I visited a firm that builds pipe-survey sets and sells them to drainage contractors. It has its own cable reel and tablet, and needs a wheeled pipe inspection crawler with a zoom camera to go with them, 120 a year.

**Where it works.** Sewers and storm drains, wet and gritty, from 400 mm bore. In 500 to 700 mm pipes the operator must be able to bring the lens to the centre line from the surface. Contractors will later fit small wheels for 250 mm pipe. At its lowest, with the wheel gear off, the crawler must therefore pass that bore. It needs IP68 at 10 m depth.

**What it must show.** It must show the way ahead, and the wall square-on at any clock position, following a joint round as many times as the operator likes. It brings its own light. The operator must also see behind when reversing. Contractors clip a 0.3 kg laser ring to the lens face. Cameras do get driven into roots and ledges at full height, and that must not end the job.

**Travel.** 25 m/min, and 100 N of pull against tether drag.

**Handling.** One person lowers it down a manhole and turns it in the chamber, so it may weigh at most 25 kg and be at most 800 mm long.

**Tether.** The reel holds 48 V at the crawler, 250 W continuous and 10 A for short peaks. Data runs on the same wires, and a stop button cuts the supply. The plug has six pins and fits a panel socket with an M16 thread; a separate hook takes the pull. A dead or stuck crawler is hauled back with up to 2,200 N.

**Money.** This is a premium product. A flooded crawler loses them a customer, so reliability comes before price. We are a small machine shop, and this volume won't pay for moulds or casting tools.

**Design reasoning**

**From the pipe to the layout**

1. **Tyres first, because they set every height.** I use bought 2.50-4 lug tyres, 220 mm across and foam filled, so they can't puncture. The crawler is 306 mm wide over them, and their shoulders touch a 364 mm bore, so 400 mm passes. On these tyres the centre line of a 500 mm pipe lies about 207 mm above the wheels' ground plane, and that of a 700 mm pipe about 322 mm.

2. **Lower the camera in front of the hull, not onto it.** A mast or scissor on the 213 mm deck loses: even a bare 90 mm barrel would put the lens at 213 + 45 = 258 mm, too high for a 500 mm pipe. A single arm reaches low enough but would tip the camera by 63° over the stroke. A parallelogram keeps it level. Links of 238 mm, swinging from 6° to 69° above level, give 238 × (sin 69° − sin 6°) = 197 mm, with the lens between 166 and 363 mm. A fixed steel bail fences the lowered camera.

3. **A narrow hull, for the later 250 mm wheels.** The hull is 94 mm wide, or 116 mm over its gear covers. A drive motor is 125 mm long and can't lie across it. One motor a side therefore lies lengthwise and turns the rear axle through a 2:1 bevel pair; steering is by speed difference. Five spur idlers carry the drive forward, and the odd number makes both axles turn the same way. Three would need to be 73 mm over the teeth, in a bay 57 mm high.

**Forces on each axis**

4. **Wheels.** The 100 N pull needs 100 × 0.11 / 2 = 5.5 N·m a side. An 80 W motor at 6,700 rpm gives 0.114 N·m; × 72 × 2 × about 0.6 for losses, that is 10 N·m, with 16 at peak. Each axle runs in two NJ 202 cylindrical roller bearings 24.5 mm apart, whose inner flanges face away from each other and so hold it both ways. The wheel overhangs, so the outer bearing carries three times the wheel's load. Ball bearings 6202 of the same size would do for driving, but not for hauling the crawler back by one caught wheel.

5. **Lift.** Allowing 3.3 kg for head and laser ring, the lowered lift needs 3.3 × 9.81 × 0.237 = 7.7 N·m, plus the links. Two 70 N gas springs act at 32 mm there and take off 4.4. The gearmotor and worm are rated at 12 N·m. The worm locks itself, so the camera stays up when the stop button cuts the supply.

6. **A camera that hits a root.** The lift's worm wheel is clamped by a disc spring and slips at 25 N·m. At full height 25 / 0.222 = 113 N on the head is enough. Roll and tilt have friction clutches of their own, at about 1.2 and 1 N·m.

7. **Endless looking round.** A wound cable would have to unwind halfway round a joint, so the barrel rolls on a hollow spindle with a 12-way slip ring. The lens block tilts ±90° between two fork arms. With its centre 20 mm ahead of the lens face, the laser ring asks 0.3 × 9.81 × 0.056 = 0.16 N·m of a tilt drive rated at 0.4, and the roll drive is rated at 0.6. Eighteen LEDs on the carrier light the way ahead, and six more turn with the lens to light the wall. The tail plate has a camera and three LEDs.

**Water, tether and wires**

8. **Gas inside, above the water's pressure.** Water at 10 m presses with about 1 bar. Without gas, every worn lip would let grit and water in. Hull and head are filled with dry gas at 1.5 bar, so a leak runs outward and shows on a pressure sensor. Flat joints have 1.5 mm cord in 1.15 mm grooves, a 23% squeeze. Shaft seals run on hardened, ground steel and are held by retaining rings. A bottle opened without a regulator could burst the crawler beside whoever fills it, so hull and head each have a relief valve, one in the tail plate and one in the barrel opposite its fill valve. They open at 2.5 bar. The fill reaches only 2.5 × 343 / 293 − 1 = 1.9 bar at 70 °C. At 5 bar the top cover's sixteen M3 screws would see 23,000 × 0.5 / 16 / 5.03 = 143 MPa, the sapphire window 26, and the sleeve's M2 screws beside the chamber cap, the worst loaded, about 190; the shaft seals are ordered for 5 bar. Each fill valve has a 0.2 mm throttle. The flow goes with absolute pressure times bore squared: a 300 bar bottle drives 300 × 0.2² = 12 through the throttle, and the relief valve's 3 mm bore can pass 3.5 × 3² = 31.5.

9. **Hauling it back dead.** An M10 eye sits below the tether socket, almost level with two M4 screws into the gear covers. They take about 1,100 N each, or 1,100 / 8.78 = 125 MPa. The motors then act as generators, so a resistor loads the rail from 52 V without firmware: 52² / 22 = 123 W.

10. **Wires.** One 7 mm cable loops from deck to carrier, 200 mm between its glands. Separate fuses feed head, lamps and tail.

**How it is made**

- Hull, covers, carrier, lamp pod and lens housing: milled from 6061 billet and anodised. Sealing faces need machining anyway, and there is no casting tool to pay for. Pocket corners are wide enough for stout cutters: 15 mm in the drive bay, 8 mm in the electronics well.
- Cartridges, hubs, neck, barrel cap, fork and sleeve: turned 6061.
- Axles, lift shaft, spindle and tilt pivots: 420 stainless, turned with 0.2 mm left on, hardened, ground.
- Links, bail and handle: laser-cut 304; bail and handle are then rolled.
- Spur gears: hobbed, in 42CrMo4 for the wheel drives, and in brass and 303 stainless for the roll.
- Worm-wheel hood: printed PA12.
- Bought: motors, bevel gears, worm wheels, bearings, seals, gas springs, slip ring, zoom block, glass and tyres.

**Assembly and service**

1. Build both drive motors on their bulkhead and lower it onto two floor dowels.
2. Face each axle's bearing spacer until the axle has 0.05 to 0.1 mm of end play. Fit axles and idlers to each gear cover, then close the hull's sides.
3. Lower in the worm drive and the limiter, preset on the bench. Pass the lift shaft through.
4. Fit boards and tail plate. Plug in the lift cable and slide the top cover down it.
5. Build the lens block into its fork, and the neck onto its spindle. Plug in the slip ring before the fork goes on.
6. Fit the gas springs to the hull, then rear links, carrier, cross bar and front links, and last the wheels.
7. Fill with gas, watch the pressure, immerse.

Each wheel comes off with three screws. Before hull or head is opened, its relief valve is slowly unscrewed, because through the throttled fill valve the gas takes minutes to leave. The barrel's sleeve comes off only once the fill valve and the relief valve are out, so nobody can reach the screws beneath it while the barrel holds pressure.

**Check against the brief**

- 400 mm bore: met, 364 mm needed. There the lens stays about 26 mm above centre.
- Centre line in 500 to 700 mm: met, 166 to 363 mm against 207 to 322.
- 250 mm bore without wheel gear: met, within a 240 mm circle with the hubs off too. The small wheels are still to be designed.
- IP68 at 10 m: to be tested by immersion.
- Views ahead and behind: met. All round: missed low on the wall, where the bail's strip and, at full height, the front tyres stand partly in view. Lowered to 322 mm, the lens is 165 mm ahead of the front axle, so 165 − 110 = 55 mm clear of the tyres. Where the strip's patches matter, the bail comes off with its four screws, and the lowered camera then goes unfenced. A bail that clears the view is therefore still needed. Brightness is to be tested.
- Laser ring, 0.3 kg: met for the drives. Whether it fits the 52 mm gap between the fork arms is open: the buyer must give its size, and a wider ring needs a wider fork. Its clip is to be tested.
- Driving into obstacles: to be tested. At full height the head gives way by only about 18 mm before the gas springs are fully out, and at half height the limiter needs about 200 N. Beyond that the tyres have to skid. At 32 m/min the crawler brings about 3 J, and 113 N over 18 mm takes up only 2. Before release the springs' ends must be shown to bear the rest, or the links need a stop of their own.
- 25 m/min: met, 6,700 / 144 × 0.691 m = 32 m/min.
- 100 N pull: the drives give 2 × 10 / 0.11 = 182 N. Grip needs a friction of 0.51 on wet pipe, to be tested.
- 25 kg: met on estimate. The budget is 20 kg, but the pieces add up to about 21.4, to be weighed.
- 800 mm: met, 700 mm.
- 48 V, 250 W: not shown, as the estimate of 48 × 5.2 = 249.6 W leaves no margin. The drive motors have pull to spare, so their current limits must come down. The peak is 8.2 A, against 10; the motor bridges at peak current are to be tested.
- Plug and data: the socket has the six pins and M16 thread. A power-line modem is fitted; the buyer must say which signals the reel uses.
- 2,200 N: met by calculation at the eye, rated for 230 kg or 2,256 N, at its screws, with 125 MPa against 450, and at the axles even if one wheel alone is caught. Its outer bearing then takes 3 × 2,200 = 6,600 N and its inner one 2 × 2,200 = 4,400 N, against a static rating of about 10,200 N each; ball bearings 6202 would have only about 3,700 N. The cartridge takes 2,200 × (0.127 − 0.058) = 152 N·m and tilts on its flange's rim. The two far M3 screws then take about 1,590 N each, or 1,590 / 5.03 = 316 MPa; they are A2-70 stainless, which yields at 450.
- Cost: not costed.

Trade-offs, not all settled:
- Each relief valve is one more place to seal, and through the throttles filling takes minutes. It still needs a regulator, to stop at 1.5 bar. How well the relief valves keep up with a full bottle is to be tested, behind a shield.
- Hull and head must be filled before they enter water, because the lift shaft's seals and the roll seal face the gas. If the gas is lost at depth, water can get in there, so both places need a second seal facing the water, as the axles have.
- There is no wheel brake; with the supply cut, the tether holds the crawler.
- The lowering handle, once past upright, stays forward until the lift folds it back.

design.py (build123d, millimetres) builds the pieces and their assembly, and ends with product, the parts list, where each made piece names the folder of its shop programs. Its other words: bodies: what moves as one, the first standing still; joins: how the copies of a body hold; joints: a tree, each at 0 in the pose drawn; stops: copies that meet at the end of a range; loops: pins that close a linkage; couples: gears, screws, belts and cables; rolls: how it runs on the floor; cables: drawn only; order: each copy with the way it comes from, and how far; show: about six seconds of the product at work; along: threaded on before the wire is fixed; yearly: how many are made in a year; spec: the ratings, loads, sizes and flows of such a product; drives: what moves each axis; tools: tool points with their payload. Part 1 of 5:

FILE: design.py
"""Pipe inspection crawler: sealed four-wheel hull, parallelogram lift, zoom camera that rolls and tilts."""

import re
from functools import cache
from math import acos, asin, atan, atan2, cos, degrees, hypot, pi, radians, sin, sqrt, tan

from build123d import *


# Hull pieces have their origin on the floor under the front axle: x to the robot's left, y rearward.
# Pieces on a cross shaft lie along z, measured from the hull's centre plane.
# Carrier and camera pieces are drawn as seen from ahead: y up, z forward of the carrier's face.

SIDES = (1, -1)
LEFT, RIGHT, REAR, AHEAD, UP, DOWN = (1, 0, 0), (-1, 0, 0), (0, 1, 0), (0, -1, 0), (0, 0, 1), (0, 0, -1)
CUT = Mode.SUBTRACT
BREAK, LEAD = -0.3, -0.5  # chamfers: a broken edge, a lead-in
SLIP, RUN, PRESS = 0.04, 0.06, 0.04  # off or onto a shaft's diameter
HEX_PLAY, TANG_PLAY = 0.05, 0.06  # off the flats of the lift shaft and of the trunnion
GRIND = 0.2  # left on a diameter that is ground after hardening
K5, K7, N7 = 0.008, 0.01, 0.02  # onto the shaft and off the bore that seat a ball bearing; off the bore for a dowel
DOWEL_PROUD = 5  # how far a dowel stands out of its seat
DOWEL_DEEP, DOWEL_FLOAT = DOWEL_PROUD + 0.5, 0.25  # the hole or slot that it enters, and its room each way along a slot
CORD, GROOVE_W, GROOVE_D = 1.5, 2, 1.15  # O-ring cord and its groove
RING_LEAD, RING_FLARE = 1, 2 * tan(radians(30))  # the 30 degree cone that leads an O-ring into its bore: its length, and its growth in diameter a millimetre
GROOVE_LAND = 2.3  # from a pocket's wall to the middle of its groove
GLASS_CORD, GLASS_GROOVE_W, GLASS_GROOVE_D, GLASS_PLAY = 1, 1.3, 0.75, 0.1  # the O-ring round each window, its groove, and what comes off the glass's diameter
RETAINING_RINGS = {35: (37, 1.6, 30.5), 20: (21, 1.1, 17.2)}  # by bore: the DIN 472 groove's diameter and width, and the ring's own bore
DISC_SPRINGS = {"tilt": (12.5, 6.2, 0.7, 0.8), "roll": (23, 12.2, 1, 1.45), "lift": (45, 22.4, 2.5, 2.95)}  # outside, bore, thickness, fitted height; free they are 1, 1.6 and 3.5 high
PITCH = {1.6: 0.35, 2: 0.4, 2.5: 0.45, 3: 0.5, 4: 0.7, 5: 0.8, 6: 1, 8: 1.25, 10: 1.5, 12: 1.5, 16: 1.5}
CLEAR = {1.6: 1.8, 2: 2.4, 2.5: 2.9, 3: 3.4, 4: 4.5, 5: 5.5, 6: 6.6}
SINK = {1.6: 3.2, 2: 4.48, 3: 6.72}  # countersunk heads
BEZEL_COUNTERBORE = 5.3  # for the head of an ISO 4762 M2.5
BEARINGS = {"6001": (12, 28, 8, 17.1), "NJ202": (15, 35, 11, 21.9), "6801": (12, 21, 5, 14.9), "6804": (20, 32, 7, 23.8),
            "6902": (15, 28, 7, 19.2), "684": (4, 9, 4, 5.6), "7900": (10, 22, 6, 13.8)}  # bore, outside, width, over the inner ring
SHIM, THRUST_PLAY = (15, 21, 0.5), 0.03  # a DIN 988 shim; the end play of a pair of bearings that takes a gear's thrust
BOARD_T = 1.6
BACKLASH, LIFT_BACKLASH, ROLL_BACKLASH, TILT_BACKLASH = 0.06, 0.15, 0.04, 0.02  # off a tooth's thickness

# Wheels
TYRE_R, TYRE_HALF, TREAD_LUGS, TREAD_DEPTH, SIDEWALL_RIB = 110, 26, 44, 4, 92
TYRE_SEAM_W, SHOULDER_NOTCH = 0.8, (1.6, 1)  # the notch in each lug's flank: width, depth
AXLE_Z, WHEELBASE, WHEEL_X = TYRE_R, 249, 127
RIM_D, BEAD_D, RIM_HALF, RIM_LIP = 127, 101.6, 25, 4.5  # bead seat of a 4 inch rim
BEAD_STRETCH, BEAD_SQUEEZE = 2.5, 0.5  # off the tyre's bore, and onto each of its flanks
RIM_SPLIT, RIM_DISH, RIM_WELL_R, RIM_PILOT = 124, 134, 48, 24
RIM_SEAM, RIM_NEST_D = 143.5, 91  # the spokes nest in the inner half, which carries the tyre
SPOKES, RIM_BOLT_R, RIM_BOLT_TURN, RIM_LUG_T, RIM_WEB_T = 4, 40, -12, 4, 6
HUB_D, HUB_FROM, HUB_TO, HUB_SEAT, HUB_BOLT_R, HUB_BOLT_TURN = 46, 97.5, 121, 115, 17.5, 51  # the hub comes off for the small wheels of a 250 pipe

# Hull
HULL_HALF, HULL_FRONT, HULL_REAR, HULL_FLOOR, HULL_TOP = 47, -30, 279, 77, 184
HULL_MID = WHEELBASE / 2
BAY = (-24, 273, 86, 143, 15)  # the drive bay, right across: y, y, z, z, corner
WELL = (-37, 37, -20, 268, 8)  # the electronics well: x, x, y, y, corner
HATCH, HATCH_LOW, LEDGE_Z = (-28, 28, -19, 258, 8), 138, 159.5  # the opening between them
COVER_X, COVER_TOP, COVER_CORNER, COVER_NOTCH = 58, 152, 10, 4
COVER_SCREWS = [(HULL_MID + s * y, z) for z in (HULL_FLOOR + 3.3, COVER_TOP - 3.3) for s in SIDES for y in (27, 64, 101, 138)]
COVER_DOWELS, COVER_DOWEL = [(HULL_MID + s * 147, 145) for s in SIDES], (4, 12)
END_SCREW_X, END_SCREW_Z = 52.5, 96  # nose and tail into the gear covers
LID_Z, DECK_Z, DECK = 190, 213, (-39, 39, 122, 277)
LID_SCREWS = [(s * 43, y) for s in SIDES for y in (-18, 16, 56, 96, 132, 176, 222, 264)]
ENTRY_Y, ENTRY_Z, ENTRY_TOP = 110, 199, 208  # where the lift cable leaves the deck
VALVE_BLOCK, VALVE_FOOT, VALVE_AT = (13, 37, HULL_FRONT, 8), 193.5, (25, 8, 200)
NOSE_Y, NOSE_LOW, NOSE_SCREW_X, NOSE_SCREW_Z = -38, 88, 32, 148.5
LUG_X, LUG_Y, LUG_TOP, LUG_ROOT = (43, 57), -65, 130, 37
BAIL_Z, BAIL_H, BAIL_T, BAIL_TIP, BAIL_SCREWS = 118, 12, 4, -341, (-57, -38)
HANDLE_AT, HANDLE_X, HANDLE_T, HANDLE_LONG = (36, 200), 42, 5, 286  # its bow is one rolled half circle
HANDLE_LOW, HANDLE_HIGH, HANDLE_LEAN, HANDLE_REST, HANDLE_OPEN, HANDLE_LUG_TOP = 11, 21, 3.4, 250, 140, 207
TAIL_Y, TAIL_WALL, TAIL_LOW, TAIL_ROOM = 299, 292, 82, (-24, 24, 112, 175, 8)
TAIL_WIRE_D = 11
RELIEF_AT, THROTTLE_D = (-18, TAIL_Y, 144), 0.2  # the hull's relief valve; the throttle in each fill valve
TAIL_SCREWS = [(s * 33, z) for s in SIDES for z in (150, 178)]
SOCKET_Z, REAR_CAMERA_Z, TAIL_LAMP_Z, TOW_Z, TAIL_WIRE_Z = 127.5, 151, 136, 95.5, 167  # a socket spanner fits the tether socket, and the tow eye turns beside it
TAIL_RETAINER_SCREWS = [(s * 19.5, 26.5) for s in SIDES]  # from the tail lamp's origin
MAIN_BOARD, MAIN_Y, MAIN_Z = (72, 106), 59, LEDGE_Z + 5
MAIN_HOLES = [(s * 32, y) for s in SIDES for y in (-48, 0, 48)]
POWER_PEGS, PEG_D = [(22, 50), (18, -50), (-18, -50)], 3  # of the Micro-Fit sockets for tether, left and right motor
TRAY, TRAY_Y, TRAY_T = (72, 62), 225, 2
TRAY_HOLES = [(s * 32, y) for s in SIDES for y in (-25, 25)]
MODEM_HOLES = [(s * 21, 10) for s in SIDES]
RESISTOR_AT, LEAD_X, LEAD_Z, LEAD_D = (0, 22), 14, BAY[2] + 3, 4  # the brake resistor and the drive motors' leads lie on the bay's floor
LEAD_CLIP_Y, LEAD_CLIP_REACH = 18, 7.5
LEAD_CLIPS = [(s * (LEAD_X + LEAD_CLIP_REACH), LEAD_CLIP_Y) for s in SIDES]

# Wheel drives
MODULE, AXLE_TEETH, IDLER_TEETH, IDLERS, GEAR_FROM, GEAR_TO = 1.5, 26, 28, 5, 36, 46
IDLER_Y = [MODULE * ((AXLE_TEETH + IDLER_TEETH) / 2 + k * IDLER_TEETH) for k in range(IDLERS)]
BEVEL_TEETH, PINION_TEETH, BEVEL_FACE, BEVEL_INNER = 30, 15, 8, 24
MOTOR_X, MOTOR_D, MOTOR_LONG, MOTOR_BOLT_R = 17.5, 32, 125, 13
PINION_BORE, PINION_TIP, PINION_PIN, PINION_BACK, PINION_BEARINGS = 10, 17, 29, 34, (37, 63)  # all but the bore from the bevels' apex
PINION_SHIM = 1  # one at each end of the bearings: a thicker and a thinner one move the pinion, and set the bevels' mesh
BULKHEAD, BULKHEAD_HALF, BULKHEAD_TOP, PLATE_T = (178, 215), 33.5, 128.5, 4
MOTOR_Y, PLATE_SCREWS = BULKHEAD[0] - PLATE_T, [(0, 119.5), (-8, 91), (8, 91)]
FLOOR_SPOTS, FLOOR_SEAT, FLOOR_BORE = [(s * 27, y) for s in SIDES for y in (184, 208)], 82.3, 9.5
FLOOR_DOWELS, FLOOR_DOWEL = [(s * 27, 196) for s in SIDES], (5, 14)
IDLER_PIN_D, IDLER_STUB, IDLER_BEARING = 12, (10, 8), (37, 45)  # the stub's diameter and length
AXLE_D, AXLE_COLLAR, GEAR_HUB, GEAR_STOP = 15, 20, 25, 47
AXLE_BEARINGS, AXLE_BEARING_W, AXLE_SEALS = (GEAR_STOP + SHIM[2], 72), BEARINGS["NJ202"][2], (83.5, 88.5)
CARTRIDGE_D, CARTRIDGE_RIM, CARTRIDGE_FLANGE, CARTRIDGE_END, CARTRIDGE_BOLT_R, CARTRIDGE_RING = 42, 56, 63, 96.5, 24.5, 52.5
AXLE_RETAINER = AXLE_SEALS[1] + 5
GEAR_KEY, HUB_KEY, MOTOR_KEY = (5, 22, 35.5), (5, 14, 106), (2, 14, 12)  # DIN 6885: width, length, middle

# Lift
LINK, LIFT_ANGLE, LIFT_RANGE = 238, 61, [-55, 8]
REACH = (-LINK * cos(radians(LIFT_ANGLE)), LINK * sin(radians(LIFT_ANGLE)))
FRONT_FOOT, REAR_FOOT = (HULL_MID, 146.5), (153.5, 170.5)
FRONT_HEAD, REAR_HEAD = [(y + REACH[0], z + REACH[1]) for y, z in (FRONT_FOOT, REAR_FOOT)]
FRONT_LINK_X, FRONT_LINK_T, FRONT_LINK_W = 70.5, 4, 17
REAR_LINK_X, REAR_LINK_T = 59.5, 10
PIVOT_D, BUSH_D, PIVOT_SCREW, PIVOT_FLANGE, END_PLAY = 8, 10, 10.5, 5, 0.1
BUSH_FLANGE, FOOT_PILOT, HEAD_PILOT = 1, 2, 7.5
BAR_SCREWS, SPARE_HOLE, SPRING_EYE = [(-65.5, 172), (-65.5, 180.5)], (-35.5, 130), (-60.5, 160.5)  # from the rear foot
BAR, BAR_EDGE = (BAR_SCREWS[0][0] - 5, BAR_SCREWS[0][0] + 5, BAR_SCREWS[0][1] - 4.2, BAR_SCREWS[1][1] + 4.2), 1
VALVE_TOP = REAR_FOOT[1] + Vector(BAR[0], BAR[2] + BAR_EDGE).rotate(Axis.Z, -LIFT_RANGE[0]).Y  # the folded lift's cross bar rests on the valve block
SPRING_X, SPRING_FOOT, EYE_W, SPRING_SHUT, SPRING_OPEN = 62, (102, 159.5), 6, 123, 183
SPRING_HEAD = (REAR_FOOT[0] + SPRING_EYE[0], REAR_FOOT[1] + SPRING_EYE[1])
SPRING_WAY = Vector(0, SPRING_HEAD[0] - SPRING_FOOT[0], SPRING_HEAD[1] - SPRING_FOOT[1])
LIFT_MODULE, LIFT_TEETH, LIFT_WORM_D = 1.5, 32, 18
WORM_Z = REAR_FOOT[1] - (LIFT_MODULE * LIFT_TEETH + LIFT_WORM_D) / 2
WORM_BEARINGS, WORM_SET_SCREWS, CRADLE_TOP, CRADLE_BED = (-35, 23), (-25.5, -21.5), 166, 156  # along the worm from the wheel
CRADLE_SCREWS = [(s * 32.5, y) for s in SIDES for y in (-28.5, 28.5)]
CRADLE_HALF, KEEL, WHEEL_PIT, NUT_PIT, WORM_BEARING_W = 22, 13.5, 147, 154, BEARINGS["7900"][2]
HOOD_R, HOOD_HALF, HOOD_T, HOOD_FOOT, HOOD_SCREWS = 28, 7.5, 1.5, 3, [(0, s * 32) for s in SIDES]
FLANGE_T, FLANGE_SCREWS, LIFT_MOTOR_BOLT_R = 4, [(s * 18, 5) for s in SIDES], 11
SHAFT_D, SHAFT_BEARING, SHAFT_CAP_BOLT, SENSOR_X, SENSOR_SCREW = 14, 38, 15, -17, 17.5
CAP_RELIEF = (26, 0.5, 10)  # in the top cover's flanks, where it drops between the shaft caps: length, depth, run-out radius
WHEEL_KEY, LINK_HEX, SENSOR_FLAT = (4, 32, 5.5), 10, 6.2  # a narrow, long key leaves the hub its wall
LIFT_FACE, LIMITER_D, LIMITER_FLATS, LIMITER_T, LIMITER_THREAD = 12, 26, 23, 3, (22, 1)  # the lift's torque limiter
LIMITER_HUB, LIMITER_COLLAR, LIMITER_SCREW, LIMITER_NUT = (-11.5, 24), (20.5, 18.5), 21.2, (27, 6)  # the collar's diameter and start; the nut's flats and height

# Carrier and lamps
CAMERA_Z = 349
CARRIER_HALF, CARRIER_TOP, CARRIER_DEEP, CARRIER_KNEE, LID_T = 36, 37, 52, -33, 5
CARRIER_ROOM, CARRIER_WALL = (-26, 26, -24, 28, 8), 6
CARRIER_SCREWS = [(s * 32, y) for s in SIDES for y in (-27, 2, 31)]
GLAND_AT, GLAND_DIP, GLAND_WALL = (6, 14.5, -67), 35, 6  # the gland lies along the cover and points down to the right, ahead of the cross bar's sweep
BOSS_BACK, BOSS_FLOOR = -76, -73.5  # of the cover's boss that carries it
LAMP_PITCH, LAMP_D, GLASS_D, LAMP_DEEP, BEZEL_T = 29.5, 21, 23, 5, 8
GLASS_T, GLASS_BACK, GLASS_RING = 3, 3.5, 5
LOW_LAMP_Y, LOW_LAMP_R, TOP_LAMP_Y, TOP_LAMP_R, CROWN_R, POD_DEEP = -50, 18, 56, 19, 76, 46
LAMP_LED_R, LAMP_BOARD, LAMP_WAIST = 5.3, (78, 16), 9.7
LAMP_HOLES = [(s * LAMP_PITCH / 2, 0) for s in SIDES]
LOW_BEZEL_SCREWS, LOW_BEZEL_SEAT = [(x, LOW_LAMP_Y + s * LAMP_WAIST) for x, _ in LAMP_HOLES for s in SIDES], -25
CROWN_SCREWS, APRON_SCREWS = [(s * 26, 73.6) for s in SIDES], [(s * 30, 31.5) for s in SIDES]
POD_SEAT, WIRE_Z = 42.5, -24
STUD_X, STUD_Z, STUD_D, STUD_HEAD, STUD_PILOT, STUD_TOP = 29, -21, 7, 10, 2, 62  # cone-point screws wedge under the studs' heads and draw the pod down on its seal
STUD_TIP, CONE_FLAT = STUD_D / 2 + 0.3, 2  # from a stud's axis to its screw's point, and the point's width
LAMP_RIM_R, CROWN_T, APRON_FLUTES = 14.5, 5.5, [13 * (k - 1.5) for k in range(4)]
CARRIER_BOARD, CARRIER_HOLES, CARRIER_SPACER = (-24.5, 24.5, -20, 4, 4), [(s * 19, -2) for s in SIDES], 8

# Camera roll, inside
NECK_D, NECK_LONG, NECK_PILOT, NECK_BOLT_R, NECK_RING_R = 62, 29, 36, 23, 28.3
ROLL_BEARINGS, ROLL_SEAL, SPINDLE_END, SPINDLE_COLLAR = (-4, 15), (22.5, 28.5), -15.6, 24
NECK_NOSE, CAP_RECESS = (42, 31.5), (44, 32.5)  # diameter, end: the nose holds the seal's retaining ring, and runs free in the barrel cap
WIRE_BORE, PILLAR_D, PILLAR_SPIGOT = 8, 9, 7  # a JST SH plug of six ways passes every wire bore
GAS_WAY_D, GAS_WAY_Z = 2, 9  # through the spindle's wall between its open bearings: the barrel's gas passes the slip ring to roll seal, carrier and lamps
ROLL_MODULE, ROLL_TEETH, ROLL_PINION_TEETH, ROLL_FACE, ROLL_TURN = 0.6, 54, 18, (-11, -6.5), 45
ROLL_CENTRES = ROLL_MODULE * (ROLL_TEETH + ROLL_PINION_TEETH) / 2
ROLL_PLATE, ROLL_MOTOR_BOLT_R, SLIP_RING_BOLT_R, ROLL_SET_SCREW = (-19, -16), 5.5, 9, -13.2
ROLL_CLUTCH_D, ROLL_FLATS, ROLL_WASHER, ROLL_GEAR_T, ROLL_THREAD, ROLL_NUT = 15, 12.5, (23.5, 1.5), 4.5, (12, 0.75), (15, 2.5)

# Camera barrel and tilt
BARREL_D, SLEEVE_BORE, BARREL_FROM, BARREL_TO, GUARD_TO = 90, 86, 30, 146, 166
FORK_D, FORK_BORE, FORK_TO, CAP_TO, CAP_RING = 85.9, 80, 139, 44, 41.2
FORK_MOUTH, MOUTH_TO = 81.5, 37.2  # the cap's O-ring passes the screw holes without touching
SLOT_HALF, SLOT_FROM, FORK_FLOOR, BARREL_VALVE, VALVE_SEAT = 26, 82.5, 77.5, 62, 42
SLEEVE_TURNS, SLEEVE_RINGS, SLEEVE_SEAT = (38, 142, 218, 322), (35, 89, 142.5), 44.9
BARREL_TURNS, BARREL_SEAT = range(0, 360, 60), 42.75  # the screws that hold the fork on its cap lie under the sleeve, which comes off only once both valves are out
HEAD_BOARD, HEAD_HOLES, HEAD_BOSS = 44, [(s * 17, t * 17) for s in SIDES for t in SIDES], FORK_FLOOR - 4
TILT_Z, TILT_MODULE, TILT_TEETH, TILT_WORM_D, TILT_X, TILT_FACE = 126, 0.5, 32, 7, 32, 4
TILT_DROP = (TILT_MODULE * TILT_TEETH + TILT_WORM_D) / 2
TILT_TURN, TILT_PLATE_T, TILT_PLATE_SCREWS = -degrees(atan2(TILT_DROP, TILT_X)), 2, [(1, 10), (1, -10)]
WORM_BORE, CAP_D, CAP_SEAT, TILT_CAP_RING, TILT_BEARING = 8.5, 20, 36, 38.2, 36.8  # in the left arm
GLAND, GLAND_DEPTH, GLAND_GAP, TRUNNION_RING = (27, 29.1), 1.25, 0.2, 27.8  # in each arm an O-ring stands still round a hardened track
TRUNNION_D, TRUNNION_PILOT, TANG_W, TANG_TO, PILOT_RING = 12, 10, 6, 22, 23.6  # the driven trunnion
CLUTCH_D, CLUTCH_FLATS, CLUTCH_T, CLUTCH_THREAD = 8, 6.5, 0.8, (6, 0.5)  # its disc spring presses with 600 N
QUILL_D, QUILL_THREAD, QUILL_SLOT, QUILL_BEARING = 14, (12, 0.75), 2, GLAND[1] + SHIM[2]  # the hollow trunnion in the right arm
CHAMBER_D, CHAMBER_Z, CHAMBER_SEAT, CHAMBER_RING, CHAMBER_ROOF, WIRE_X, WIRE_WELL = 32, 121, QUILL_BEARING + 5, 37, 39.7, -31.5, 110  # where the wires turn from the quill into the arm
MAGNET, MAGNET_SEAT, LENS_BACK = (8, 5), -40.5, -31  # it faces the head board's Hall sensor when the camera looks ahead
LENS_D, LENS_HALF, LENS_FRONT, LENS_FLOOR, LENS_ROOM, LENS_RISE = 85, 25.5, 28, 22.5, 19.5, 18
WINDOW_D, PORT_D, PORT_LIP = 41, 8.6, 7.6
WINDOW_T, PORT_T, RETAINER_T, RETAINER_R = 3, 4, 1, LENS_ROOM + 1  # a plate backs the windows; in the lens block its rim lies on the housing
GLASS_ROOM = 0.2  # between a window and its plate or reflector, so that a thick one isn't pinched; the gas holds it on its lip
PORT_SEAT = PORT_T + GLASS_ROOM
PORTS = [(-11.5, 28.5), (0, 33.5), (11.5, 28.5)]
LENS_SCREWS = [(s * 21.5, t * 32.5) for s in SIDES for t in SIDES]
SPOT_HOLE, SPOT_EDGE, ZOOM_PLATE_T = (0, 26), 22, 2
ZOOM_SCREWS = [(s * 12.5, t * 15.5) for s in SIDES for t in SIDES]


# Sketches and features

def outline(points):
    """A closed outline. A third number rounds that corner, or chamfers it if it is negative."""
    corners = []
    for before, here, after in zip(points[-1:] + points[:-1], points, points[1:] + points[:1]):
        at, size = Vector(*here[:2]), here[2] if len(here) > 2 else 0
        a, b = (Vector(*before[:2]) - at).normalized(), (Vector(*after[:2]) - at).normalized()
        half = acos(max(-1, min(1, a.dot(b)))) / 2
        leg = size / tan(half) if size > 0 else -size
        crest = at + (a + b).normalized() * (size / sin(half) - size) if size > 0 else None
        corners.append((at + a * leg, crest, at + b * leg))
    edges = []
    for (start, crest, end), (following, _, _) in zip(corners, corners[1:] + corners[:1]):
        if crest is not None:
            edges.append(Edge.make_three_point_arc(start, crest, end))
        elif (end - start).length > 1e-6:
            edges.append(Edge.make_line(start, end))
        if (following - end).length > 1e-6:
            edges.append(Edge.make_line(end, following))
    face = Face(Wire(edges))
    return face if face.normal_at().Z > 0 else -face


def panel(u0, u1, v0, v1, corner=0, grow=0):
    corner += grow if corner else 0
    return outline([(u0 - grow, v0 - grow, corner), (u1 + grow, v0 - grow, corner), (u1 + grow, v1 + grow, corner), (u0 - grow, v1 + grow, corner)])


def discs(d, *centres):
    with BuildSketch() as sketch:
        with Locations(*(centres or [(0, 0)])):
            Circle(d / 2)
    return sketch.sketch


def slot(a, b, width):
    with BuildSketch() as sketch:
        with Locations(((a[0] + b[0]) / 2, (a[1] + b[1]) / 2)):
            SlotCenterToCenter(hypot(b[0] - a[0], b[1] - a[1]), width, rotation=degrees(atan2(b[1] - a[1], b[0] - a[0])))
    return sketch.sketch


def hexagon(flats):
    return outline(circle(flats / sqrt(3), 6))


def polar(r, angle):
    return r * cos(radians(angle)), r * sin(radians(angle))


def circle(r, count, start=0):
    return [polar(r, start + 360 * k / count) for k in range(count)]


def prism(sketch, axis, start, end, mode=Mode.ADD):
    """Extrudes a sketch along x (drawn in y, z), y (in x, z) or z (in x, y)."""
    plane, way = {"x": (Plane.YZ.offset(start), LEFT), "y": (Plane.XZ.offset(-start), REAR), "z": (Plane.XY.offset(start), UP)}[axis]
    extrude(plane * sketch, end - start, dir=way, mode=mode)


def turned(points, mode=Mode.ADD):
    """Revolves a half section of (diameter, z, corner) about z."""
    revolve(Plane.XZ * outline([(d / 2, *rest) for d, *rest in points]), Axis.Z, mode=mode)


def ring_groove(seat, middle, stock=0):
    """The corners of an O-ring's groove in a shaft that fits a bore of that size."""
    root, a, b = seat - 2 * GROOVE_D, middle - GROOVE_W / 2, middle + GROOVE_W / 2
    return [(seat - SLIP + stock, a), (root, a), (root, b), (seat - SLIP + stock, b)]


def face_groove(shape, axis, face, into):
    """An O-ring's groove in a flat face; shape(grow) is the line that the ring follows."""
    prism(shape(GROOVE_W / 2) - shape(-GROOVE_W / 2), axis, face, face + into * GROOVE_D, CUT)


def retainer_groove(bore, start):
    """The corners of a retaining ring's groove, from the bore's mouth inward."""
    d, width, _ = RETAINING_RINGS[round(bore)]
    return [(bore, start + width), (d, start + width), (d, start), (bore, start)]


def glass_grooves(d, centres, axis, middle):
    """An O-ring's groove in each window's seat."""
    prism(discs(d + 2 * GLASS_GROOVE_D, *centres), axis, middle - GLASS_GROOVE_W / 2, middle + GLASS_GROOVE_W / 2, CUT)


def relief(thread, shoulder, way):
    """The corners of a thread's relief groove, from its shoulder on."""
    d, pitch = thread
    root, end = round(d - 1.4 * pitch, 1), shoulder + way * max(1.1, 1.6 * pitch)
    return [(root, shoulder), (root, end), (d, end)]


def two_flats(d, across):
    return discs(d) & panel(-d, d, -across / 2, across / 2)


def keyed_washer(outside, d, across):
    return discs(outside) - two_flats(d + 0.1, across + 0.1)


def facing(way, *points):
    """Places at these points, with z along the way out of the metal."""
    return [Location(Plane(origin=p, z_dir=way)) for p in points]


def level(z, points, way=UP):
    return facing(way, *[(x, y, z) for x, y in points])


def flanks(x, points, sides=SIDES):
    """Places on the left and the right flank, facing outward."""
    return [at for s in sides for at in facing((s, 0, 0), *[(s * x, y, z) for y, z in points])]


def holes(places, steps):
    """Cuts a hole whose wall runs through these (diameter, depth) points at each place."""
    with BuildPart() as tool:
        turned([(0, -steps[0][1]), *[(d, -depth) for d, depth in steps], *([(0, -steps[-1][1])] if steps[-1][0] else [])])
    with Locations(*places):
        add(tool.part, mode=CUT)


def point(d, depth):
    return [(d, depth), (0, depth + 0.3 * d)]


def drilled(places, d, depth, blind=False, over=0):
    holes(places, [(d, -over), *(point(d, depth) if blind else [(d, depth)])])


def tapped(places, size, depth, pitch=None):
    pitch = pitch or PITCH[size]
    core = round(size - pitch + 0.001, 1)
    holes(places, [(size, 0), (size, depth), (core, depth), *point(core, depth + 1.6 * pitch)])


def reamed(places, d, depth):
    pilot = round(d - 0.2, 1)
    holes(places, [(d, 0), (d, depth), (pilot, depth), *point(pilot, depth + 0.6)])


def dowel_slot(place, d):
    """The second dowel of a pair enters a slot along the place's x, which points at the first."""
    with BuildPart() as tool:
        prism(panel(-d, d, -d, d), "z", 0, 1)
        prism(slot((-DOWEL_FLOAT, 0), (DOWEL_FLOAT, 0), d + RUN), "z", -DOWEL_DEEP, 0)
        chamfer(tool.faces().filter_by(Axis.Z).sort_by(Axis.Z)[1].inner_wires()[0].edges(), -BREAK)
    with Locations(place):
        add(tool.part, mode=CUT)


def counterbored(places, size, through, d, over):
    """The places are where the heads bear."""
    holes(places, [(d, -over), (d, 0), (CLEAR[size], 0), (CLEAR[size], through)])


def countersunk(places, size, through, over=0):
    holes(places, [*([(SINK[size] + 2 * over, -over)] if over else [(SINK[size], 0)]), (CLEAR[size], (SINK[size] - CLEAR[size]) / 2), (CLEAR[size], through)])


KEY_DEPTHS = {2: (1.2, 1), 4: (2.5, 1.8), 5: (3, 2.3)}  # DIN 6885: in the shaft, in the hub


def key_run(key, run_out=0):
    """Where a key seat's round ends have their centres; run_out carries the first past the shaft's end."""
    width, length, middle = key
    return middle - (length - width) / 2 - run_out, middle + (length - width) / 2


def key_seat(key, d, run_out=0):
    prism(slot(*[(0, z) for z in key_run(key, run_out)], key[0]), "x", d / 2 - KEY_DEPTHS[key[0]][0], d, CUT)


def keyway(key, d, start, end):
    prism(panel(0, d / 2 + KEY_DEPTHS[key[0]][1], -key[0] / 2, key[0] / 2), "z", start, end, CUT)


def flank(module, teeth, backlash, shift=0):
    """(radius, half angle in degrees) up one involute flank of 20 degrees, from its root fillet to the tip."""
    pitch, angle = module * teeth / 2, radians(20)
    base, involute, thickness = pitch * cos(angle), lambda a: tan(a) - a, pi * module / 2 + 2 * shift * tan(angle) - backlash
    half = lambda r: degrees(thickness / (2 * pitch) + involute(angle) - involute(acos(min(1, base / r))))
    radii = [pitch + shift + module * k for k in (-1, -0.5, 0, 0.5, 1)]
    return [(pitch + shift - 1.25 * module, half(radii[0]) + degrees(0.2 * module / pitch)), *[(r, half(r)) for r in radii]]


def gear(module, teeth, backlash, turn=0, shift=0):
    """A spur gear's outline, with a tooth on +x."""
    side, edges = flank(module, teeth, backlash, shift), []
    for k in range(teeth):
        middle, gap = turn + 360 * k / teeth, 180 / teeth
        rising, falling = [[polar(r, middle + s * a) for r, a in side] for s in (-1, 1)]
        edges += [Edge.make_line(*rising[:2]), Edge.make_spline(rising[1:]),
                  Edge.make_three_point_arc(rising[-1], polar(side[-1][0], middle), falling[-1]),
                  Edge.make_spline(falling[:0:-1]), Edge.make_line(falling[1], falling[0]),
                  Edge.make_line(falling[0], polar(side[0][0], middle + 2 * gap - side[0][1]))]
    return Face(Wire(edges))


def throated_wheel(module, teeth, worm_d, face, backlash):
    """Right-hand teeth that wrap round the worm, and touch it along a line."""
    crest = worm_d / 2 + module
    loft([Plane.XY.offset(z) * gear(module, teeth, backlash, degrees(asin(2 * z / worm_d) / teeth), crest - sqrt(crest ** 2 - z ** 2)) for z in (-face / 2, 0, face / 2)])


def worm_root(module):
    """The width of a worm's groove at its root."""
    return round(pi * module / 2 - 2.5 * module * tan(radians(20)) + 0.05 * module, 2)


def worm_thread(module, d, turns):
    """Cuts a right-hand, single-start thread with a groove on +x at z = 0."""
    lead, root, crest = pi * module, d / 2 - 1.25 * module, d / 2 + 1.2 * module
    low, high = worm_root(module) / 2, worm_root(module) / 2 + (crest - root) * tan(radians(20))
    section = Plane.XZ * outline([(root, -low), (crest, -high), (crest, high), (root, low)])
    one_turn = Solid.sweep(section, Wire([Edge.make_helix(lead, lead, d / 2)]), is_frenet=True)
    for k in range(-turns, turns):
        add(one_turn.moved(Location((0, 0, k * lead))), mode=CUT)


def bevel_teeth(teeth, mate, back):
    """A straight bevel gear with its apex at z = 0; back is its half section behind the teeth, down to the axis."""
    cone, length = atan(teeth / mate), MODULE * hypot(teeth, mate) / 2
    virtual, small = MODULE * teeth / 2 / cos(cone), 1 - BEVEL_FACE / length
    heel = lambda r: (r * cos(cone), length * cos(cone) - (r - virtual) * sin(cone))
    side = [(heel(r), a / cos(cone)) for r, a in flank(MODULE, teeth / cos(cone), 0.1)]
    (root_r, root_z), (tip_r, tip_z) = heel(virtual - 1.5 * MODULE), heel(virtual + MODULE)
    star = lambda z: outline([polar(r / h * z, 360 * k / teeth + s * a) for k in range(teeth) for s in (-1, 1) for (r, h), a in side[::-s]])
    loft([Plane.XY.offset(z) * star(z) for z in (small * tip_z - 1, back[-1][1] + 1)], ruled=True)
    over = lambda k: (2 * k * (tip_r + 0.2 * (tip_r - root_r)), k * (tip_z + 0.2 * (tip_z - root_z)))
    turned([(0, small * root_z), (2 * small * root_r, small * root_z), over(small), over(1), (2 * root_r, root_z), (back[0][0], root_z), *back], Mode.INTERSECT)


# Hull

def bay_line(grow):
    return panel(*BAY, GROOVE_LAND + grow)


def well_line(grow):
    return panel(*WELL, GROOVE_LAND + grow)


def tail_line(grow):
    return panel(*TAIL_ROOM, GROOVE_LAND + grow)


def shifted(points, u, v):
    return [(x + u, y + v) for x, y in points]


SHAFT_CAP_SCREWS = shifted(circle(SHAFT_CAP_BOLT, 2), *REAR_FOOT)
FOOT_SCREWS = shifted(circle(PIVOT_SCREW, 2), *FRONT_FOOT)
CARTRIDGE_SCREWS = [p for y in (0, WHEELBASE) for p in shifted(circle(CARTRIDGE_BOLT_R, 4, 45), y, AXLE_Z)]
COVER_SLOT = Location(Plane((HULL_HALF, *COVER_DOWELS[1]), x_dir=REAR, z_dir=RIGHT))
BULKHEAD_SLOT = Location(Plane((*FLOOR_DOWELS[1], BAY[2]), x_dir=LEFT, z_dir=DOWN))
MOTORS = [(s * MOTOR_X, AXLE_Z) for s in SIDES]
MOTOR_SCREWS = [p for at in MOTORS for p in shifted(circle(MOTOR_BOLT_R, 4, 45), *at)]


@cache
def make_hull():
    with BuildPart() as hull:
        prism(panel(-HULL_HALF, HULL_HALF, HULL_FRONT, HULL_REAR, -1), "z", HULL_FLOOR, HULL_TOP)
        prism(outline([(HULL_FRONT, HULL_FLOOR, -5), (HULL_REAR, HULL_FLOOR, -5), (HULL_REAR, HULL_TOP), (HULL_FRONT, HULL_TOP)]), "x", -HULL_HALF, HULL_HALF, Mode.INTERSECT)
        prism(panel(*BAY), "x", -HULL_HALF, HULL_HALF, CUT)
        prism(panel(*WELL), "z", LEDGE_Z, HULL_TOP, CUT)
        prism(panel(*HATCH), "z", HATCH_LOW, LEDGE_Z, CUT)
        face_groove(well_line, "z", HULL_TOP, -1)
        holes(flanks(HULL_HALF, [REAR_FOOT]), [(22 - K7, 0), (21 - K7, 0.5), (21 - K7, HULL_HALF - WELL[1])])  # seats of the 6801 bearings
        tapped(flanks(HULL_HALF, COVER_SCREWS + SHAFT_CAP_SCREWS), 3, 6)
        tapped(flanks(HULL_HALF, [SPRING_FOOT]), 4, 7.2)
        tapped(level(HULL_TOP, LID_SCREWS), 3, 7.5)
        tapped(level(LEDGE_Z, shifted(MAIN_HOLES, 0, MAIN_Y) + shifted(TRAY_HOLES, 0, TRAY_Y)), 3, 7.5)
        tapped(level(LEDGE_Z, shifted(CRADLE_SCREWS, 0, REAR_FOOT[0])), 4, 8.5)
        tapped(level(BAY[2], [RESISTOR_AT, *LEAD_CLIPS]), 3, 5.8)
        tapped(facing(AHEAD, *[(s * NOSE_SCREW_X, HULL_FRONT, NOSE_SCREW_Z) for s in SIDES]), 4, 7.2)
        tapped(facing(REAR, *[(x, HULL_REAR, z) for x, z in TAIL_SCREWS]), 4, 7.2)
        drilled(facing(REAR, (0, HULL_REAR, TAIL_WIRE_Z)), TAIL_WIRE_D, HULL_REAR - WELL[3])
        counterbored(level(FLOOR_SEAT, FLOOR_SPOTS, DOWN), 4, BAY[2] - FLOOR_SEAT, FLOOR_BORE, FLOOR_SEAT - HULL_FLOOR)
        holes(level(HULL_FLOOR, FLOOR_SPOTS, DOWN), [(FLOOR_BORE - 2 * BREAK, 0), (FLOOR_BORE, -BREAK)])
        drilled(level(HULL_FLOOR, FLOOR_DOWELS, DOWN), FLOOR_DOWEL[0] - N7, BAY[2] - HULL_FLOOR)
        reamed(flanks(HULL_HALF, COVER_DOWELS), COVER_DOWEL[0] - N7, COVER_DOWEL[1] - DOWEL_PROUD)
    return hull.part


@cache
def make_gear_cover():
    stub, long = IDLER_STUB
    with BuildPart() as cover:
        prism(panel(HULL_FRONT, HULL_REAR, HULL_FLOOR, COVER_TOP, -COVER_CORNER), "x", HULL_HALF, COVER_X)
        chamfer(cover.faces().sort_by(Axis.X)[-1].edges(), 1)
        for y, z in COVER_SCREWS:
            prism(slot((y, z), (y, z + (6 if z > AXLE_Z else -6)), 6.2), "x", COVER_X - COVER_NOTCH, COVER_X, CUT)
        drilled(flanks(COVER_X - COVER_NOTCH, COVER_SCREWS, [1]), CLEAR[3], COVER_X - HULL_HALF)
        face_groove(bay_line, "x", HULL_HALF, 1)
        holes(flanks(COVER_X, [(0, AXLE_Z), (WHEELBASE, AXLE_Z)], [1]), [(CARTRIDGE_D + 1.6, 0), (CARTRIDGE_D, 0.8), (CARTRIDGE_D, COVER_X - HULL_HALF)])
        tapped(flanks(COVER_X, CARTRIDGE_SCREWS, [1]), 3, 6)
        reamed(facing(RIGHT, (HULL_HALF, *COVER_DOWELS[0])), COVER_DOWEL[0], DOWEL_DEEP)
        dowel_slot(COVER_SLOT, COVER_DOWEL[0])
        tapped(flanks(COVER_X, FOOT_SCREWS, [1]), 4, 6.2)
        drilled(flanks(COVER_X, [FRONT_FOOT], [1]), PIVOT_D, FOOT_PILOT + 0.5)
        holes(facing(RIGHT, *[(HULL_HALF, y, AXLE_Z) for y in IDLER_Y]), [(stub + 0.6, 0), (stub, 0.3), (stub, long + 0.5)])
        tapped(facing(AHEAD, (END_SCREW_X, HULL_FRONT, END_SCREW_Z)) + facing(REAR, (END_SCREW_X, HULL_REAR, END_SCREW_Z)), 4, 7.2)
    return cover.part


def handle_rest_z():
    lean = radians(HANDLE_LEAN)
    return HANDLE_AT[1] + HANDLE_LOW / cos(lean) - (HANDLE_REST - HANDLE_AT[0]) * tan(lean)


@cache
def make_top_cover():
    (_, x1, y0, _), block, (length, depth, run_out) = DECK, VALVE_BLOCK[1], CAP_RELIEF
    with BuildPart() as cover:
        prism(panel(*DECK, 4), "z", LID_Z, DECK_Z)
        chamfer(cover.faces().sort_by(Axis.Z)[-1].edges(), 2)
        prism(panel(-HULL_HALF, HULL_HALF, HULL_FRONT, HULL_REAR, -1), "z", HULL_TOP, LID_Z)
        prism(outline([(-20, ENTRY_Y, 3), (20, ENTRY_Y, 3), (20, y0, 5), (26, y0), (26, y0 + 1), (-26, y0 + 1), (-26, y0), (-20, y0, 5)]), "z", LID_Z, ENTRY_TOP)
        prism(panel(*VALVE_BLOCK), "z", LID_Z, VALVE_TOP)
        chamfer(cover.edges().filter_by_position(Axis.Z, VALVE_TOP, VALVE_TOP), 1)
        prism(outline([(block - 1, HULL_FRONT), (HULL_HALF, HULL_FRONT, -1), (HULL_HALF, 0), (block, 0, 3.1), (block, 4), (block - 1, 4)]), "z", LID_Z, VALVE_FOOT)
        prism(outline([(HULL_FRONT, HULL_TOP + 0.5), (HULL_FRONT + 5.5, LID_Z), (HULL_FRONT, LID_Z)]), "x", -HULL_HALF, -8, CUT)
        holes(level(LID_Z, [(-8, HULL_FRONT)]), [(11, 0), (0, 5.5)])  # the bevel's run-out
        for s in SIDES:
            lug = outline([(HANDLE_AT[0] - 11, LID_Z), (HANDLE_AT[0] + 8, LID_Z), (HANDLE_AT[0] + 8, HANDLE_LUG_TOP), (HANDLE_AT[0] - 11, HANDLE_LUG_TOP, -3)])
            prism(lug, "x", s * 31, s * (HANDLE_X - 0.3))
            rest = [(x1 - 1, -14), (x1, -14), (x1, -10, 3.1), (HULL_HALF, -10), (HULL_HALF, 0), (x1, 0, 3.1), (x1, 4), (x1 - 1, 4)]
            prism(outline([(s * x, HANDLE_REST + y, *corner) for x, y, *corner in rest]), "z", LID_Z, handle_rest_z())
            ends = [(s * (HULL_HALF - depth + run_out), REAR_FOOT[0] + t * length / 2) for t in SIDES]
            prism(slot(*ends, 2 * run_out), "z", HULL_TOP, LID_Z, CUT)
        prism(outline([(-33, 128, 6), (-13, 128, 3), (-13, 117, 6), (13, 117, 6), (13, 128, 3), (33, 128, 6), (33, 266, 10), (-33, 266, 10)]), "z", HULL_TOP, ENTRY_TOP - 2.5, CUT)
        countersunk(level(VALVE_FOOT, LID_SCREWS[:1]), 3, VALVE_FOOT - HULL_TOP)
        countersunk(level(LID_Z, LID_SCREWS[1:]), 3, LID_Z - HULL_TOP)
        drilled(flanks(HANDLE_X - 0.3, [HANDLE_AT]), 4, HANDLE_X - 31.3)  # M4
        drilled(facing(AHEAD, (0, ENTRY_Y, ENTRY_Z)), 12, 7)  # M12 x 1.5
        tapped(facing(REAR, VALVE_AT), 8, 9, pitch=1)
        drilled(level(HULL_TOP, [(VALVE_AT[0], -2)], DOWN), 3, VALVE_AT[2] - HULL_TOP - 1, blind=True)
    return cover.part


@cache
def make_nose_plate():
    inner, outer = LUG_X
    with BuildPart() as nose:
        prism(panel(-20, 20, NOSE_LOW, COVER_TOP), "y", NOSE_Y - 2, NOSE_Y + 1)
        chamfer(nose.faces().sort_by(Axis.Y)[0].edges().sort_by(Axis.Z)[1:], 1.5)
        half = [(outer, NOSE_LOW), (outer, LUG_TOP), (52, LUG_TOP, 3), (52, COVER_TOP, -10)]
        prism(outline(half + [(-x, *rest) for x, *rest in half[::-1]]), "y", NOSE_Y, HULL_FRONT)
        for s in SIDES:
            prism(outline([(NOSE_Y, NOSE_LOW), (NOSE_Y, LUG_TOP), (LUG_Y, LUG_TOP, -3), (LUG_Y, 106)]), "x", s * inner, s * outer)
            prism(panel(*sorted((s * LUG_ROOT, s * inner)), NOSE_LOW, LUG_TOP), "y", NOSE_Y - 2, NOSE_Y)
            prism(slot((s * NOSE_SCREW_X, NOSE_SCREW_Z), (s * NOSE_SCREW_X, COVER_TOP + 4), 7.6), "y", NOSE_Y, NOSE_Y + 4, CUT)
        drilled(facing(AHEAD, *[(s * NOSE_SCREW_X, NOSE_Y + 4, NOSE_SCREW_Z) for s in SIDES]), CLEAR[4], 4)
        counterbored(facing(AHEAD, *[(s * END_SCREW_X, NOSE_Y + 2, END_SCREW_Z) for s in SIDES]), 4, 6, 7.4, 30)
        tapped(flanks(outer, [(y, BAIL_Z) for y in BAIL_SCREWS]), 5, 9.3)
    return nose.part

def u_strip(half, thickness, start, end):
    """The plan of a strip bent to a U: its legs stand half from the centre and start there, its back lies at end."""
    way = 1 if end > start else -1
    back = [(half, end - way * thickness, half), (-half, end - way * thickness, half)]
    return outline([(half + thickness, start), (half, start), *back, (-half, start), (-half - thickness, start),
                    (-half - thickness, end, half + thickness), (half + thickness, end, half + thickness)])


@cache
def make_bail():
    end = BAIL_SCREWS[1] + BAIL_H / 2
    with BuildPart() as bail:
        prism(u_strip(LUG_X[1], BAIL_T, end, BAIL_TIP), "z", -BAIL_H / 2, BAIL_H / 2)
        prism(slot((BAIL_TIP - BAIL_H, 0), (BAIL_SCREWS[1], 0), BAIL_H), "x", -70, 70, Mode.INTERSECT)
        prism(discs(CLEAR[5], *[(y, 0) for y in BAIL_SCREWS]), "x", -70, 70, CUT)
    return bail.part


def handle_leg(length):
    """One leg from the side, with the pivot at the origin."""
    return outline([(-13.4, -6.8, 6.8), (4.1, -6.8, 6.8), (14, HANDLE_LOW, 4), (length, HANDLE_LOW), (length, HANDLE_HIGH), (7, HANDLE_HIGH, 6)])


@cache
def make_handle():
    with BuildPart() as handle:
        prism(u_strip(HANDLE_X, HANDLE_T, -15, HANDLE_LONG), "z", -10, 30)
        prism(handle_leg(HANDLE_LONG + 1), "x", -50, 50, Mode.INTERSECT)
        drilled(flanks(HANDLE_X + HANDLE_T, [(0, 0)]), PIVOT_D + 0.2, HANDLE_T)
    return handle.part


@cache
def make_handle_pin():
    head = HANDLE_T + 0.6
    with BuildPart() as pin:
        turned([(4.2, 0), (PIVOT_D - RUN, 0, BREAK), (PIVOT_D - RUN, head), (13, head), (13, head + 1.5, LEAD), (4.2, head + 1.5)])
    return pin.part


TAIL_PORTS, TAIL_PORT_RING = shifted(PORTS, 0, TAIL_LAMP_Z), TAIL_WALL + PORT_T / 2


@cache
def make_tail_plate(grooved=True):
    ear = HULL_REAR + 10
    with BuildPart() as tail:
        prism(panel(-40, 40, TAIL_LOW, HULL_TOP, 4), "y", HULL_REAR, TAIL_Y)
        chamfer(tail.faces().sort_by(Axis.Y)[-1].edges(), 1)
        half = [(COVER_X - 1, TAIL_LOW, 4), (COVER_X - 1, 104, 4), (40, 104, 5), (40, 112)]
        prism(outline(half + [(-x, *rest) for x, *rest in half[::-1]]), "y", HULL_REAR, ear)
        prism(panel(*TAIL_ROOM), "y", HULL_REAR, TAIL_WALL, CUT)
        face_groove(tail_line, "y", HULL_REAR, 1)
        counterbored(facing(REAR, *[(x, TAIL_Y - 6, z) for x, z in TAIL_SCREWS]), 4, 14, 7.6, 6)
        drilled(facing(REAR, *[(s * END_SCREW_X, ear, END_SCREW_Z) for s in SIDES]), CLEAR[4], 10)
        drilled(facing(REAR, (0, TAIL_Y, SOCKET_Z)), 16, TAIL_Y - TAIL_WALL)  # M16 x 1.5
        drilled(facing(REAR, (0, TAIL_Y, REAR_CAMERA_Z)), 12, TAIL_Y - TAIL_WALL)  # M12 x 1.5
        drilled(facing(REAR, RELIEF_AT), 8, TAIL_Y - TAIL_WALL)  # M8 x 1
        drilled(facing(REAR, (0, TAIL_Y, TOW_Z)), 10, TAIL_Y - HULL_REAR)  # M10
        holes(facing(AHEAD, *[(x, TAIL_WALL, z) for x, z in TAIL_PORTS]), [(PORT_D, 0), (PORT_D, PORT_SEAT), (PORT_LIP, PORT_SEAT), (PORT_LIP, TAIL_Y - TAIL_WALL)])
        tapped(facing(AHEAD, *[(x, TAIL_WALL, TAIL_LAMP_Z + z) for x, z in (SPOT_HOLE, *TAIL_RETAINER_SCREWS)]), 2, 4.1)
        if grooved:
            glass_grooves(PORT_D, TAIL_PORTS, "y", TAIL_PORT_RING)
    return tail.part


def tail_retainer_outline():
    _, half, _, top, corner = TAIL_ROOM
    side = [(half - 0.5, SPOT_EDGE, 1), (half - 0.5, top - 0.5 - TAIL_LAMP_Z, corner)]
    return outline(side + [(-x, *rest) for x, *rest in side[::-1]]) - discs(7, *PORTS) - discs(CLEAR[2], SPOT_HOLE, *TAIL_RETAINER_SCREWS)


@cache
def make_tail_retainer():
    with BuildPart() as plate:
        prism(tail_retainer_outline(), "z", 0, RETAINER_T)
    return plate.part


def tray_outline():
    return panel(-TRAY[0] / 2, TRAY[0] / 2, -TRAY[1] / 2, TRAY[1] / 2, 3) - discs(CLEAR[3], *TRAY_HOLES, *MODEM_HOLES)


@cache
def make_tray():
    with BuildPart() as tray:
        prism(tray_outline(), "z", 0, TRAY_T)
    return tray.part


# Wheel drives

def keel(apothem, half, top, corner=0):
    """A section about the lift worm's axis, with 45 degree flanks that fit between the drive motors."""
    flat = round(apothem * tan(radians(22.5)), 1)
    side = [(flat, -apothem, corner), (half, half - flat - apothem, corner), (half, top, corner)]
    return outline(side + [(-x, *rest) for x, *rest in side[::-1]])


def bulkhead_outline(low):
    plate = outline([(-BULKHEAD_HALF, low, -1), (BULKHEAD_HALF, low, -1), (BULKHEAD_HALF, BULKHEAD_TOP, 8), (-BULKHEAD_HALF, BULKHEAD_TOP, 8)])
    return plate - Pos(0, WORM_Z) * keel(KEEL + 0.7, CRADLE_HALF, KEEL, 4.2)


@cache
def make_bulkhead():
    (front, rear), seat = BULKHEAD, 28 - K7
    shoulder = WHEELBASE - PINION_BEARINGS[0] + PINION_SHIM + THRUST_PLAY - front
    with BuildPart() as bulkhead:
        prism(bulkhead_outline(BAY[2]), "y", front, rear)
        holes(facing(AHEAD, *[(x, front, z) for x, z in MOTORS]), [(seat + 1, 0), (seat, 0.5), (seat, shoulder), (23, shoulder), (23, rear - front)])  # two 6902 bearings each
        tapped(facing(AHEAD, *[(x, front, z) for x, z in PLATE_SCREWS]), 4, 9.2)
        tapped(level(BAY[2], FLOOR_SPOTS, DOWN), 4, 8.5)
        reamed(level(BAY[2], FLOOR_DOWELS[:1], DOWN), FLOOR_DOWEL[0], DOWEL_DEEP)
        dowel_slot(BULKHEAD_SLOT, FLOOR_DOWEL[0])
    return bulkhead.part


def motor_plate_outline():
    return bulkhead_outline(BAY[2] + 0.5)


@cache
def make_motor_plate():
    with BuildPart() as plate:
        prism(motor_plate_outline(), "z", 0, PLATE_T)
        drilled(level(PLATE_T, MOTORS), 16, PLATE_T)
        drilled(level(PLATE_T, PLATE_SCREWS), CLEAR[4], PLATE_T)
        countersunk(level(PLATE_T, MOTOR_SCREWS), 3, PLATE_T)
    return plate.part


PINION_END, PINION_SLOT = PINION_BEARINGS[1] + 7, 55.5


@cache
def make_pinion_shaft():
    rear, front = PINION_BEARINGS
    with BuildPart() as shaft:
        turned([(0, PINION_TIP), (PINION_BORE - SLIP, PINION_TIP, LEAD), (PINION_BORE - SLIP, PINION_BACK), (15 + K5, PINION_BACK, BREAK), (15 + K5, rear + 7), (19, rear + 7, BREAK),
                (19, front, BREAK), (15 + K5, front), (15 + K5, PINION_END, BREAK), (0, PINION_END)])
        reamed(level(PINION_END, [(0, 0)]), 8, 17)
        prism(slot((0, PINION_SLOT), (0, PINION_END + 1), MOTOR_KEY[0]), "x", 0, 10, CUT)  # for the motor's key
        drilled(facing(LEFT, (PINION_BORE / 2, 0, PINION_PIN)), 3, PINION_BORE)
    return shaft.part


@cache
def make_cartridge():
    (inner, outer), seat = AXLE_BEARINGS, 35 - K7
    with BuildPart() as cartridge:
        turned([(seat, inner - 0.2, LEAD), (CARTRIDGE_D - SLIP, inner - 0.2, LEAD), *ring_groove(CARTRIDGE_D, CARTRIDGE_RING), (CARTRIDGE_D - SLIP, COVER_X),
                (CARTRIDGE_RIM, COVER_X, BREAK), (CARTRIDGE_RIM, CARTRIDGE_FLANGE, LEAD), (CARTRIDGE_D, CARTRIDGE_FLANGE), (CARTRIDGE_D, CARTRIDGE_END, LEAD),
                (seat, CARTRIDGE_END, LEAD), *retainer_groove(seat, AXLE_RETAINER),
                (seat, outer), (30, outer), (30, inner + AXLE_BEARING_W), (seat, inner + AXLE_BEARING_W)])  # seats of two NJ 202 bearings
        drilled(level(CARTRIDGE_FLANGE, circle(CARTRIDGE_BOLT_R, 4, 45)), CLEAR[3], CARTRIDGE_FLANGE - COVER_X)
    return cartridge.part


def spacer(bore, outside, start, end):
    with BuildPart() as ring:
        turned([(bore, start, BREAK), (outside, start, BREAK), (outside, end, BREAK), (bore, end, BREAK)])
    return ring.part


@cache
def make_bearing_spacer():
    """Slim enough to stay clear of the rollers, and faced at assembly until the axle has 0.05 to 0.1 of end play."""
    return spacer(AXLE_D + 0.2, AXLE_D + 3.5, AXLE_BEARINGS[0] + AXLE_BEARING_W, AXLE_BEARINGS[1])


def stepped(seats, stock):
    """The half section over a run of ground seats, each (diameter, from, to), with a chamfer on every shoulder. Seats of one nominal size are turned as one."""
    sizes = [0, *[d for d, _, _ in seats], 0]
    return list(dict.fromkeys((round(d) + stock if stock else d, z, LEAD if d > beside + 1 else 0)
                              for (d, *ends), *besides in zip(seats, sizes, sizes[2:]) for z, beside in zip(ends, besides)))


AXLE_SEATS = [(AXLE_D - SLIP, BEVEL_INNER + 0.5, AXLE_BEARINGS[0]), (AXLE_D + K5, AXLE_BEARINGS[0], AXLE_BEARINGS[1] + AXLE_BEARING_W),
              (AXLE_COLLAR, AXLE_BEARINGS[1] + AXLE_BEARING_W, HUB_FROM), (AXLE_D - SLIP, HUB_FROM, HUB_SEAT - 0.5)]


@cache
def make_axle(stock=0):
    start, end = AXLE_SEATS[0][1], AXLE_SEATS[-1][2]
    with BuildPart() as axle:
        turned([(0, start), *stepped(AXLE_SEATS, stock), (0, end)])
        tapped(level(start, [(0, 0)], DOWN), 5, 11)
        tapped(level(end, [(0, 0)]), 6, 15.5)
        key_seat(GEAR_KEY, AXLE_D, run_out=GEAR_KEY[0])
        key_seat(HUB_KEY, AXLE_D)
    return axle.part


def bore_through(d, start, end, lead=0.5):
    holes(level(end, [(0, 0)]), [(d + 2 * lead, 0), (d, lead), (d, end - start - lead), (d + 2 * lead, end - start)])


@cache
def make_axle_gear():
    with BuildPart() as wheel:
        prism(gear(MODULE, AXLE_TEETH, BACKLASH), "z", GEAR_FROM, GEAR_TO)
        prism(discs(GEAR_HUB), "z", GEAR_TO, GEAR_STOP)
        bore_through(AXLE_D, GEAR_FROM, GEAR_STOP, 0.3)
        keyway(GEAR_KEY, AXLE_D, GEAR_FROM, GEAR_STOP)
    return wheel.part


@cache
def make_idler():
    seat, lip = 28 - K7, IDLER_BEARING[1] - GEAR_FROM
    with BuildPart() as idler:
        prism(gear(MODULE, IDLER_TEETH, BACKLASH), "z", GEAR_FROM, GEAR_TO)
        holes(level(GEAR_FROM, [(0, 0)], DOWN), [(seat + 1, 0), (seat, 0.5), (seat, lip), (25, lip), (25, GEAR_TO - GEAR_FROM)])  # a 6001 bearing
    return idler.part
